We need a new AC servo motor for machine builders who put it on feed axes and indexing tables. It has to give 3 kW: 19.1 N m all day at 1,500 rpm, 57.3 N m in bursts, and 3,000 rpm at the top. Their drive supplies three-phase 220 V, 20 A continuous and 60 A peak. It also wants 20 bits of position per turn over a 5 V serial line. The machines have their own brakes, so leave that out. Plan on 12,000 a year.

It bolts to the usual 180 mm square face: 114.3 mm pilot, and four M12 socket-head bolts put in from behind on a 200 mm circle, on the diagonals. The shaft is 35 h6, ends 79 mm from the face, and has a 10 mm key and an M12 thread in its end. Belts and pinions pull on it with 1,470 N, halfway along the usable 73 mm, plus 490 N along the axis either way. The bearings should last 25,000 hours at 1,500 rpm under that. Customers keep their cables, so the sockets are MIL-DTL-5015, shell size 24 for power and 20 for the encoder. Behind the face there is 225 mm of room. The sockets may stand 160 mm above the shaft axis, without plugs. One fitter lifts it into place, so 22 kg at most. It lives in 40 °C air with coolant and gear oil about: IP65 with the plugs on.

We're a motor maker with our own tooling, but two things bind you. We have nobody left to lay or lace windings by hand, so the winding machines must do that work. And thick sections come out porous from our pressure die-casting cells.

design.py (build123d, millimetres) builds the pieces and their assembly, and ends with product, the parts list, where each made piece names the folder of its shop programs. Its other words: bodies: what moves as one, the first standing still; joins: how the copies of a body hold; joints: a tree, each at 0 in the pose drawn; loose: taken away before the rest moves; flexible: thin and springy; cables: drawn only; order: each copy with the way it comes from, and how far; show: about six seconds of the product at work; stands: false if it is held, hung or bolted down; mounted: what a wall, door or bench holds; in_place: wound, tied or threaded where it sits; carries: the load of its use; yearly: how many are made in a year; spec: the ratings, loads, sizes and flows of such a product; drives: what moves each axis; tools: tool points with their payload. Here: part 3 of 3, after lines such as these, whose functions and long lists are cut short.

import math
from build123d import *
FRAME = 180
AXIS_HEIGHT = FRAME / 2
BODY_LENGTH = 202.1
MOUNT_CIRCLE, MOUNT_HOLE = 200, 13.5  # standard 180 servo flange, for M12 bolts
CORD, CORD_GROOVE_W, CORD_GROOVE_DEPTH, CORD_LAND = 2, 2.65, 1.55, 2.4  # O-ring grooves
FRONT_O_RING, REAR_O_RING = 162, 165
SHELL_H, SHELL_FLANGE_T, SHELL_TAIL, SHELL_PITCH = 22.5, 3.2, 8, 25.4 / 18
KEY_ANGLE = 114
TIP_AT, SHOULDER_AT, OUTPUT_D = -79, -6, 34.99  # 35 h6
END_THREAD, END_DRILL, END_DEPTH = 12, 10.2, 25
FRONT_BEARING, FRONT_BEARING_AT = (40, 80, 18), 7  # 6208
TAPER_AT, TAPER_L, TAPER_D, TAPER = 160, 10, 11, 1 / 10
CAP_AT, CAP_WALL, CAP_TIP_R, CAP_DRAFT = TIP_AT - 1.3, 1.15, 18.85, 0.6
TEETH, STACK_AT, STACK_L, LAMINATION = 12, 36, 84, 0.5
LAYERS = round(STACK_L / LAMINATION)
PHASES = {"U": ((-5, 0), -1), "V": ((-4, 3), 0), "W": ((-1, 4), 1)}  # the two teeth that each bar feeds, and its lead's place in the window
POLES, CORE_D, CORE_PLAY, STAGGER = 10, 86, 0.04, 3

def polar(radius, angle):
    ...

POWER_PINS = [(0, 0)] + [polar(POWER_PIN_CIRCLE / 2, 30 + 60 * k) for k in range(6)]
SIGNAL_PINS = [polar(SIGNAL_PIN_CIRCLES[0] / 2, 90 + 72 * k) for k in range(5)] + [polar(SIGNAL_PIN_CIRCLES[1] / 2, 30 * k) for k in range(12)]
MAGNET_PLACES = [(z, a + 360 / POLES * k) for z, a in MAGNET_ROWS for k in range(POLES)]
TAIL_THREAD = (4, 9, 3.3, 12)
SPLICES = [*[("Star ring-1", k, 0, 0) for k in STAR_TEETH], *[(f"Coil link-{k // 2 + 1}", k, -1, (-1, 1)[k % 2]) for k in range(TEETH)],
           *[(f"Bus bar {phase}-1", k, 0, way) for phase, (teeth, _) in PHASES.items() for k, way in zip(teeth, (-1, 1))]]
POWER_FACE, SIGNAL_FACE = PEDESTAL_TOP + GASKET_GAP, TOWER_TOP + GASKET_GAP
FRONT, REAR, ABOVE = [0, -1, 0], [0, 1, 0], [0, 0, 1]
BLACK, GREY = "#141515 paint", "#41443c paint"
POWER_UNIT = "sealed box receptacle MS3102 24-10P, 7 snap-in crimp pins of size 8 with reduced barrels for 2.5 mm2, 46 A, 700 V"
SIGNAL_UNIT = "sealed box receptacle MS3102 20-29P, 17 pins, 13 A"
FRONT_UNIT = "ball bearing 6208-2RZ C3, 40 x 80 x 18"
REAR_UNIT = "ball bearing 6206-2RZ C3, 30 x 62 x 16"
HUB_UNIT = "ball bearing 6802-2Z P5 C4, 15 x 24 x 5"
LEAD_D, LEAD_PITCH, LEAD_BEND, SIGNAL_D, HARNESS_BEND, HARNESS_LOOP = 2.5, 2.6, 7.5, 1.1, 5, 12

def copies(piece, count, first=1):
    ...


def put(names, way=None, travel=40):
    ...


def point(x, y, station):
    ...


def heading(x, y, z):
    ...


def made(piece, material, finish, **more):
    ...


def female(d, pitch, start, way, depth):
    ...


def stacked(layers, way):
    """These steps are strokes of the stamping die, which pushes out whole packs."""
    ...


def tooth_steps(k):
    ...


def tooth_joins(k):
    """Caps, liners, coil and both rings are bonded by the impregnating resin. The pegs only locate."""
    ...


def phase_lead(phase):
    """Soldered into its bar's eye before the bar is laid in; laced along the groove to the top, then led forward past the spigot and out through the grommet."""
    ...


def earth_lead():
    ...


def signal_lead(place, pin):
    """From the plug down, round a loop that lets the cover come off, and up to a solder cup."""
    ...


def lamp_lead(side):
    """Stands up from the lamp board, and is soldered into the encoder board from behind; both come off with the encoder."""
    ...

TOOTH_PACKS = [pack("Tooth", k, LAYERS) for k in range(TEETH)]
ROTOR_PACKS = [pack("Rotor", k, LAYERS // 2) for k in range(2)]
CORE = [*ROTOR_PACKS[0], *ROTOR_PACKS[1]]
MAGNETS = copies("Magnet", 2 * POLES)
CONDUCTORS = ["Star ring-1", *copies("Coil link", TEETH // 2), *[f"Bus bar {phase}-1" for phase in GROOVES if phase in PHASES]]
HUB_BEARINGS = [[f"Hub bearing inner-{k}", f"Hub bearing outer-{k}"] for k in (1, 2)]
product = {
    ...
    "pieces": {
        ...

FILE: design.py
        **made("Lead grommet", "silicone", "#b8452f rubber"),
        **made("Rating label", "PET", "#c9ccd2 plastic"),
        **made("Tooth lamination", "electrical steel M400-50A", "steel"),
        **made("Tooth end lamination", "electrical steel M400-50A", "steel"),
        **made("End cap", "PBT-GF30 V0", "#e6dcc0 plastic"),
        **made("Slot liner", "PET", "#f1ead2 plastic"),
        **made("Shield insulator", "PC V0", "#f1ead2 plastic"),
        **made("Coil", "copper", "copper", flexible=True),
        **made("Retaining ring", "PBT-GF30 V0", "#e6dcc0 plastic"),
        **made("Link carrier", "PBT-GF30 V0", "#e6dcc0 plastic"),
        **made("Star ring", "copper", "copper"),
        **made("Bus bar U", "copper", "copper"),
        **made("Bus bar V", "copper", "copper"),
        **made("Bus bar W", "copper", "copper"),
        **made("Coil link", "copper", "copper"),
        **made("Shaft", "steel C45", "bright steel", threads=[female(END_THREAD, 1.75, (0, 0, TIP_AT), (0, 0, 1), END_DEPTH), female(4, 0.7, (0, 0, TAPER_AT + TAPER_L), (0, 0, -1), TAIL_THREAD[1])]),
        **made("Rotor lamination", "electrical steel M400-50A", "steel"),
        **made("Rotor end lamination", "electrical steel M400-50A", "steel"),
        **made("Balance ring", "aluminium 6061-T6", "aluminium"),
        **made("Shaft cap", "LDPE", "#0784b0 plastic", flexible=True),
        **made("Encoder hub", "stainless steel 303", "stainless steel"),
        **made("Encoder holder", "aluminium A380", "aluminium"),
        **made("Encoder coupling", "stainless spring steel 301", "stainless steel", flexible=True),
        **made("Encoder board", "FR4", "green plastic"),
        **made("Lamp board", "FR4", "green plastic"),
        "Magnet": {"bought": "arc magnet, sintered NdFeB N42SH, 42 x 26 x 4.5", "material": "NdFeB", "finish": "nickel", "grams": 29},
        "Magnet band": {"bought": "glass-fibre banding tape with epoxy, 42 x 0.3", "material": "glass fibre tape", "finish": "#ddd6a8 plastic", "grams": 7},
        "Key": {"bought": "parallel key DIN 6885 10 h9 x 8 x 63, one round end, steel C45", "material": "steel C45", "finish": "bright steel", "grams": 38},
        "Front bearing inner": {"bought": FRONT_UNIT, "material": "bearing steel 100Cr6", "finish": "bright steel", "grams": 180},
        "Front bearing outer": {"bought": FRONT_UNIT, "material": "bearing steel 100Cr6", "finish": "bright steel", "grams": 190},
        "Rear bearing inner": {"bought": REAR_UNIT, "material": "bearing steel 100Cr6", "finish": "bright steel", "grams": 96},
        "Rear bearing outer": {"bought": REAR_UNIT, "material": "bearing steel 100Cr6", "finish": "bright steel", "grams": 104},
        "Hub bearing inner": {"bought": HUB_UNIT, "material": "bearing steel 100Cr6", "finish": "bright steel", "grams": 3.4},
        "Hub bearing outer": {"bought": HUB_UNIT, "material": "bearing steel 100Cr6", "finish": "bright steel", "grams": 4},
        "Hub circlip": {"bought": "shaft circlip DIN 471 15 x 1, groove 14.3 x 1.1", "material": "spring steel", "finish": "blackened spring steel", "grams": 0.7},
        "Hub spring": {"bought": "wave spring washer for bearing 6802, 23.6 x 21.4 x 0.2, 2.8 free, 10 N at 1.6", "material": "spring steel", "finish": "bright steel", "grams": 0.1, "flexible": True},
        "Shaft circlip": {"bought": "shaft circlip DIN 471 40 x 1.75, groove 37.5 x 1.85", "material": "spring steel", "finish": "blackened spring steel", "grams": 6},
        "Bore circlip": {"bought": "bore circlip DIN 472 80 x 2.5, groove 83.5 x 2.65", "material": "spring steel", "finish": "blackened spring steel", "grams": 24},
        "Wave washer": {"bought": "wave spring washer for bearing 6206, 61.6 x 52.3 x 0.7, 4.8 free, 120 N at 2.8", "material": "spring steel", "finish": "bright steel", "grams": 4.6, "flexible": True},
        "Lip seal": {"bought": "rotary shaft seal 40 x 65 x 8, type AS, FKM", "material": "rubber FKM", "finish": "#3b2624 rubber", "grams": 36},
        "Front O-ring": {"bought": f"ORING {FRONT_O_RING}x{CORD}", "material": "rubber NBR"},
        "Rear O-ring": {"bought": f"ORING {REAR_O_RING}x{CORD}", "material": "rubber NBR"},
        "Power receptacle": {"bought": POWER_UNIT, "material": "aluminium", "finish": BLACK, "grams": 36},
        "Power insert": {"bought": POWER_UNIT, "material": "bakelite", "finish": "black plastic", "grams": 16},
        "Power contact": {"bought": POWER_UNIT, "material": "brass", "finish": "silver", "grams": 3},
        "Signal receptacle": {"bought": SIGNAL_UNIT, "material": "aluminium", "finish": BLACK, "grams": 28},
        "Signal insert": {"bought": SIGNAL_UNIT, "material": "bakelite", "finish": "black plastic", "grams": 10},
        "Signal contact": {"bought": SIGNAL_UNIT, "material": "brass", "finish": "silver", "grams": 0.7},
        "Power gasket": {"bought": "flange gasket for MS3102 shell size 24, NBR, 1 thick", "material": "rubber NBR", "finish": "black rubber", "grams": 1.2},
        "Signal gasket": {"bought": "flange gasket for MS3102 shell size 20, NBR, 1 thick", "material": "rubber NBR", "finish": "black rubber", "grams": 0.9},
        "Code disc": {"bought": "glass code disc 46 x 16 x 1.1, 1024 lines, one index mark, 10-pole commutation", "material": "glass", "finish": "clear", "grams": 4},
        "Light receiver": {"bought": "photodiode array with mask, sine, cosine, index and UVW, 3.3 V", "material": "epoxy", "finish": "black plastic", "grams": 0.1},
        "Lamp": {"bought": "infrared LED with collimating lens for encoders, 850 nm, 50 mA, surface mount", "material": "epoxy", "finish": "clear", "grams": 0.1},
        "Harness socket": {"bought": "header JST B5B-PH-SM4-TB, 5 ways, 2 A", "material": "PA6", "finish": "white plastic", "grams": 0.4},
        "Harness plug": {"bought": "keyed plug JST PHR-5, 5 ways, 2 A", "material": "PA6", "finish": "white plastic", "grams": 0.3},
        "Splice": {"bought": "open-barrel crimp splice for magnet wire, serrated, tinned brass 0.5, 4 long, 3.5 to 6.5 mm2, 35 A", "material": "brass", "finish": "tin", "grams": 0.25},
        "Earth lug": {"bought": "bare ring terminal 2.5 mm2, M5", "material": "copper, tinned", "finish": "tin", "grams": 1.5},
        "Earth washer": {"bought": "spring lock washer M5, DIN 7980, square section, 5.1 x 8.8 x 1.6", "material": "zinc steel", "finish": "zinc steel", "grams": 0.4},
        "Frame washer": {"bought": "spring lock washer M8, DIN 7980, square section, 8.1 x 12.7 x 2", "material": "zinc steel", "finish": "blackened steel", "grams": 1},
        "Toothed washer": {"bought": "serrated lock washer M3, DIN 6798 A, 3.2 x 6 x 0.4", "material": "zinc steel", "finish": "blackened steel", "grams": 0.06},
        "Cover washer": {"bought": "serrated lock washer M4, DIN 6798 A, 4.3 x 8 x 0.5", "material": "zinc steel", "finish": "blackened steel", "grams": 0.14},
        "Earth contact washer": {"bought": "serrated lock washer M5, DIN 6798 A, 5.3 x 10 x 0.6", "material": "zinc steel", "finish": "zinc steel", "grams": 0.3},
        "Holder washer": {"bought": "ISO7089 M3"},
        "Hub washer": {"bought": "ISO7089 M4"},
        "Frame screw": {"bought": "ISO4762 M8x25", "finish": "blackened steel"},
        "Pedestal screw": {"bought": "ISO4762 M3x10", "finish": "blackened steel"},
        "Hub screw": {"bought": "ISO4762 M4x16"},
        "Stator pin": {"bought": "ISO2338 4x8"},
        "Board pin": {"bought": "ISO2338 2.5x6"},
        "Earth screw": {"bought": "ISO7045 M5x10"},
        "Receptacle screw": {"bought": "ISO7045 M3x10", "finish": "blackened steel"},
        "Cover screw": {"bought": "ISO7045 M4x16", "finish": "blackened steel"},
        "Holder screw": {"bought": "ISO7045 M3x6"},
        "Coupling screw": {"bought": "ISO7045 M3x5"},
        "Board screw": {"bought": "ISO7045 M2.5x6"},
    },
    "bodies": {
        "frame": ["Housing-1"],
        "rotor": ["Shaft-1", "Key-1", *CORE, *MAGNETS, *copies("Magnet band", 2), *copies("Balance ring", 2), "Front bearing inner-1", "Rear bearing inner-1",
                  "Shaft circlip-1", "Encoder hub-1", *copies("Hub bearing inner", 2), "Hub circlip-1", "Code disc-1", "Hub washer-1", "Hub screw-1"],
        "cap": ["Shaft cap-1"],
    },
    "joins": [
        # Each ring is cast in rough, and bored in the chucking that turns its casting's spigot
        ["Front flange-1", "Front seat ring-1", "overmould"], ["Rear shield-1", "Rear seat ring-1", "overmould"],
        ["Lip seal-1", "Front flange-1", "press"],  # as sold its rubber rim is 0.3 over the seat; it is drawn at 65
        ["Shield insulator-1", "Rear shield-1", "glue"],  # on its floor, with neutral-cure silicone, which lets it grow
        ["Lead grommet-1", "Housing-1", "press"], ["Rating label-1", "Housing-1", "glue"],
        *[[layer, before, "press"] for layers in TOOTH_PACKS + ROTOR_PACKS for before, layer in zip(layers, layers[1:])],  # by their dimples
        *[join for k in range(TEETH) for join in tooth_joins(k)],
        *[[layers[0], TOOTH_PACKS[k - 1][0], "press"] for k, layers in enumerate(TOOTH_PACKS)],  # by the dovetails of all layers; one is named for each seam
        [TOOTH_PACKS[0][0], "Housing-1", "press"], ["Stator pin-1", "Housing-1", "press"],  # the housing is shrunk onto the whole ring of teeth; one layer is named for it
        *[[bar, "Link carrier-1", "glue"] for bar in CONDUCTORS],  # bedded in epoxy from end to end of its groove
        # Each splice is crimped cold, in free air outside the carrier; its serrations cut through the enamel
        *[[f"Splice-{n + 1}", piece, "crimp"] for n, (bar, k, _, _) in enumerate(SPLICES) for piece in (bar, f"Coil-{k % TEETH + 1}")],
        *[[layers[-1], f"Balance ring-{k + 1}", "glue"] for k, layers in enumerate(ROTOR_PACKS)],
        *[[layer, "Shaft-1", "glue"] for layer in CORE],  # retaining compound takes the play out of the key tab
        *[[magnet, ROTOR_PACKS[k // POLES][LAYERS // 4], "glue"] for k, magnet in enumerate(MAGNETS)],  # each is bonded to all layers under it; one is named
        *[[f"Magnet band-{k // POLES + 1}", magnet, "glue"] for k, magnet in enumerate(MAGNETS)],
        *[[piece, "Shaft-1", "press"] for piece in ("Balance ring-1", "Balance ring-2", "Front bearing inner-1", "Rear bearing inner-1", "Key-1")],
        ["Shaft circlip-1", "Shaft-1", "snap"], ["Bore circlip-1", "Front seat ring-1", "snap"],
        *[[inner, "Encoder hub-1", "press"] for inner, _ in HUB_BEARINGS], ["Hub circlip-1", "Encoder hub-1", "snap"],
        ["Encoder hub-1", "Shaft-1", "press"],  # the hub screw, tightened to 1.2 N m, draws it onto the self-locking taper
        ["Hub bearing outer-2", "Encoder holder-1", "glue"],  # against the lip; the other floats on the spring
        ["Code disc-1", "Encoder hub-1", "glue"],  # centred by its track to 0.002 under a microscope, turning in the encoder's bearings, before the glue is cured
        ["Lamp board-1", "Encoder holder-1", "glue"], *[[pin, "Encoder holder-1", "press"] for pin in copies("Board pin", 2)],
        ["Light receiver-1", "Encoder board-1", "solder"], ["Harness socket-1", "Encoder board-1", "solder"], ["Lamp-1", "Lamp board-1", "solder"],
        ["Harness plug-1", "Harness socket-1", "press"],  # a friction lock, pulled by hand
        # thread locker, on the screws that have no lock washer
        ["Hub screw-1", "Shaft-1", "glue"], *[[screw, "Housing-1", "glue"] for screw in copies("Frame screw", 4)],
        *[[screw, "Rear shield-1", "glue"] for screw in copies("Holder screw", 2)],
        *[[screw, "Encoder holder-1", "glue"] for screw in (*copies("Coupling screw", 2), *copies("Board screw", 3))],
    ],
    "joints": [
        {"name": "shaft", "type": "hinge", "on": "frame", "moves": "rotor", "at": point(0, 0, FRONT_BEARING_AT + FRONT_BEARING[2] / 2), "axis": REAR},
        {"name": "cap", "type": "slide", "on": "rotor", "moves": "cap", "at": point(0, 0, TIP_AT), "axis": FRONT, "range": [0, 100], "loose": True},
    ],
    "drives": [{"joint": "shaft", "by": ["Coil-1", "Magnet-1"], "rated": 19.1, "peak": 57.3, "speed": 3000 * 6, "brake": False}],
    "tools": [{"on": "Shaft-1", "at": point(0, 0, (TIP_AT + SHOULDER_AT) / 2), "payload_kg": 150}],  # the rated 1470 N across the shaft, as a mass
    # The drive holds the fuses and the overload protection.
    # Earth: a 2.5 mm2 lead from its contact to the housing's own screw, on a serrated washer in a bare spot face; toothed washers carry it through the paint to pedestal, cover and shells.
    # Encoder supply: 5 V, 0.15 A from the drive by the signal receptacle; +5 V, 0 V, RS-485 pair and shield end in the board's plug.
    # Lamp: a steady 0 to 23 mA from the encoder board's linear current sink, by two wires. No brake or fan; the stop circuit is the drive's.
    "cables": [
        *[{"d": LEAD_D, "finish": f"{colour} plastic", "through": phase_lead(phase)} for phase, colour in zip(PHASES, ("red", "white", "black"))],
        {"d": LEAD_D, "finish": "green plastic", "through": earth_lead()},
        *[{"d": SIGNAL_D, "finish": f"{colour} plastic", "through": signal_lead(place, 14 - place)} for place, colour in zip(range(-2, 3), ("red", "black", "blue", "yellow", "green"))],
        *[{"d": 0.8, "finish": f"{colour} plastic", "through": lamp_lead(side)} for side, colour in ((-1, "red"), (1, "black"))],
    ],
    "order": [
        *[{"group": f"tooth pack {k + 1}", "steps": stacked(layers, FRONT)} for k, layers in enumerate(TOOTH_PACKS)],
        *[{"group": f"rotor pack {k + 1}", "steps": stacked(layers, way)} for k, (layers, way) in enumerate(zip(ROTOR_PACKS, (FRONT, REAR)))],
        *[{"group": f"tooth {k + 1}", "steps": tooth_steps(k)} for k in range(TEETH)],
        {"group": "stator", "steps": [
            put("@tooth 1"), *[put(f"@tooth {k + 1}", REAR, 130) for k in range(1, TEETH)], put("Retaining ring-1", FRONT, 25), put("Link carrier-1", REAR, 30),
            *[put(bar, REAR, 15) for bar in CONDUCTORS], put(copies("Splice", len(SPLICES)), REAR, 10)]},
        {"group": "rotor", "steps": [
            put("Shaft-1"), put("Balance ring-1", REAR, 145), put("@rotor pack 1", REAR, 140), put("@rotor pack 2", REAR, 100),
            *[put(magnet, heading(*polar(1, KEY_ANGLE + angle), 0), 10) for magnet, (_, angle) in zip(MAGNETS, MAGNET_PLACES)],
            put("Balance ring-2", REAR, 55), *[{"put": [band], "in_place": "wound"} for band in copies("Magnet band", 2)],
            put(["Rear bearing inner-1", "Rear bearing outer-1"], REAR, 40)]},
        {"group": "front end", "steps": [
            put("Front seat ring-1"), put("Front flange-1", FRONT), put(["Front bearing inner-1", "Front bearing outer-1"], REAR, 30), put("Bore circlip-1", REAR, 10),
            put("@rotor", REAR, 115), put("Shaft circlip-1", FRONT, 90), put("Lip seal-1", FRONT, 90), put("Front O-ring-1", REAR, 150)]},
        {"group": "rear end", "steps": [put("Rear seat ring-1"), put("Rear shield-1", REAR), put("Shield insulator-1", FRONT, 25), put("Wave washer-1", FRONT, 25), put("Rear O-ring-1", FRONT, 20)]},
        {"group": "lamp", "steps": [put("Lamp board-1"), put("Lamp-1", REAR, 5)]},
        {"group": "board", "steps": [put("Encoder board-1"), put("Light receiver-1", FRONT, 5), put("Harness socket-1", REAR, 5)]},
        # Both bearings are pressed on by their inner rings, with the hub's rear face on the anvil; its flange passes the holder's lip
        {"group": "hub", "steps": [put("Encoder hub-1"), put(HUB_BEARINGS[1], FRONT, 20)]},
        {"group": "encoder", "steps": [
            put("Encoder holder-1"), put(copies("Board pin", 2), REAR, 10), put("@hub", FRONT, 20), put("Hub spring-1", FRONT, 15), put(HUB_BEARINGS[0], FRONT, 10),
            put("Hub circlip-1", FRONT, 10), put("@lamp", REAR, 15), put("Code disc-1", REAR, 10), put("@board", REAR, 15), put(copies("Board screw", 3), REAR, 20),
            put("Encoder coupling-1", FRONT, 15), put(copies("Coupling screw", 2), FRONT, 15)]},
        {"group": "cover", "steps": [
            put("Encoder cover-1"), put("Signal gasket-1", ABOVE, 5), put(["Signal receptacle-1", "Signal insert-1", *copies("Signal contact", len(SIGNAL_PINS))], ABOVE, 20),
            put(copies("Toothed washer", 4, 9), ABOVE, 25), put(copies("Receptacle screw", 4, 5), ABOVE, 35)]},
        put("Housing-1"), put("Stator pin-1", ABOVE, 12), put("@stator", REAR, 130),
        put("@front end", FRONT, 155), put(copies("Frame screw", 4), FRONT),
        put("@rear end", REAR, 45), put(copies("Frame washer", 4), REAR), put(copies("Frame screw", 4, 5), REAR, 55),

        put("Lead grommet-1", ABOVE, 10), put("Earth contact washer-1", ABOVE, 10), put("Earth lug-1", ABOVE, 10), put("Earth washer-1", ABOVE, 10), put("Earth screw-1", ABOVE, 15),
        put("Pedestal gasket-1", ABOVE, 12), put("Pedestal-1", ABOVE, 15), put(copies("Toothed washer", 4), ABOVE, 30), put(copies("Pedestal screw", 4), ABOVE),
        put("Power gasket-1", ABOVE, 5), put(["Power receptacle-1", "Power insert-1", *copies("Power contact", len(POWER_PINS))], ABOVE, 20),
        put(copies("Toothed washer", 4, 5), ABOVE, 25), put(copies("Receptacle screw", 4), ABOVE, 35),
        put("@encoder", REAR, 30), put("Hub washer-1", REAR, 15), put("Hub screw-1", REAR, 30), put(copies("Holder washer", 2), REAR, 30), put(copies("Holder screw", 2), REAR, 30),
        put("Cover gasket-1", REAR, 30), put("Harness plug-1", REAR, 10),
        put("@cover", REAR, 30), put(copies("Cover washer", 4), REAR), put(copies("Cover screw", 4), REAR, 50),
        put("Key-1", heading(*polar(1, KEY_ANGLE), 0), 12), put("Rating label-1", ABOVE, 5), put("Shaft cap-1", FRONT, 80),
    ],
    "show": [{"move": {"cap": 100}, "seconds": 1}, {"move": {"shaft": 90}, "seconds": 0.6}, {"move": {"shaft": -180}, "seconds": 0.9}, {"move": {"shaft": 1080}, "seconds": 2.5, "steady": True},
             {"move": {"cap": 0}, "seconds": 1}],
    "carries": [{"on": ["Shaft-1"], "newtons": 1470}],
    "stands": False,
    "mounted": ["Front flange-1"],
    "spec": {"size": [FRAME, BODY_LENGTH - CAP_AT, AXIS_HEIGHT + POWER_FACE + SHELL_H], "grams": 18500, "volts": 220, "watts": 3000, "ip": 65,
             "mates": [["Front flange-1", f"PCD {MOUNT_CIRCLE}"], ["Shaft-1", f"M{END_THREAD}"]],
             "loads": [{"on": "Shaft-1", "newtons": 1470, "way": [0, 0, -1], "at": point(0, 0, (TIP_AT + SHOULDER_AT) / 2)},
                       {"on": "Shaft-1", "newtons": 490, "way": REAR, "at": point(0, 0, TIP_AT)}, {"joint": "shaft", "newton_metres": 57.3}]},
}
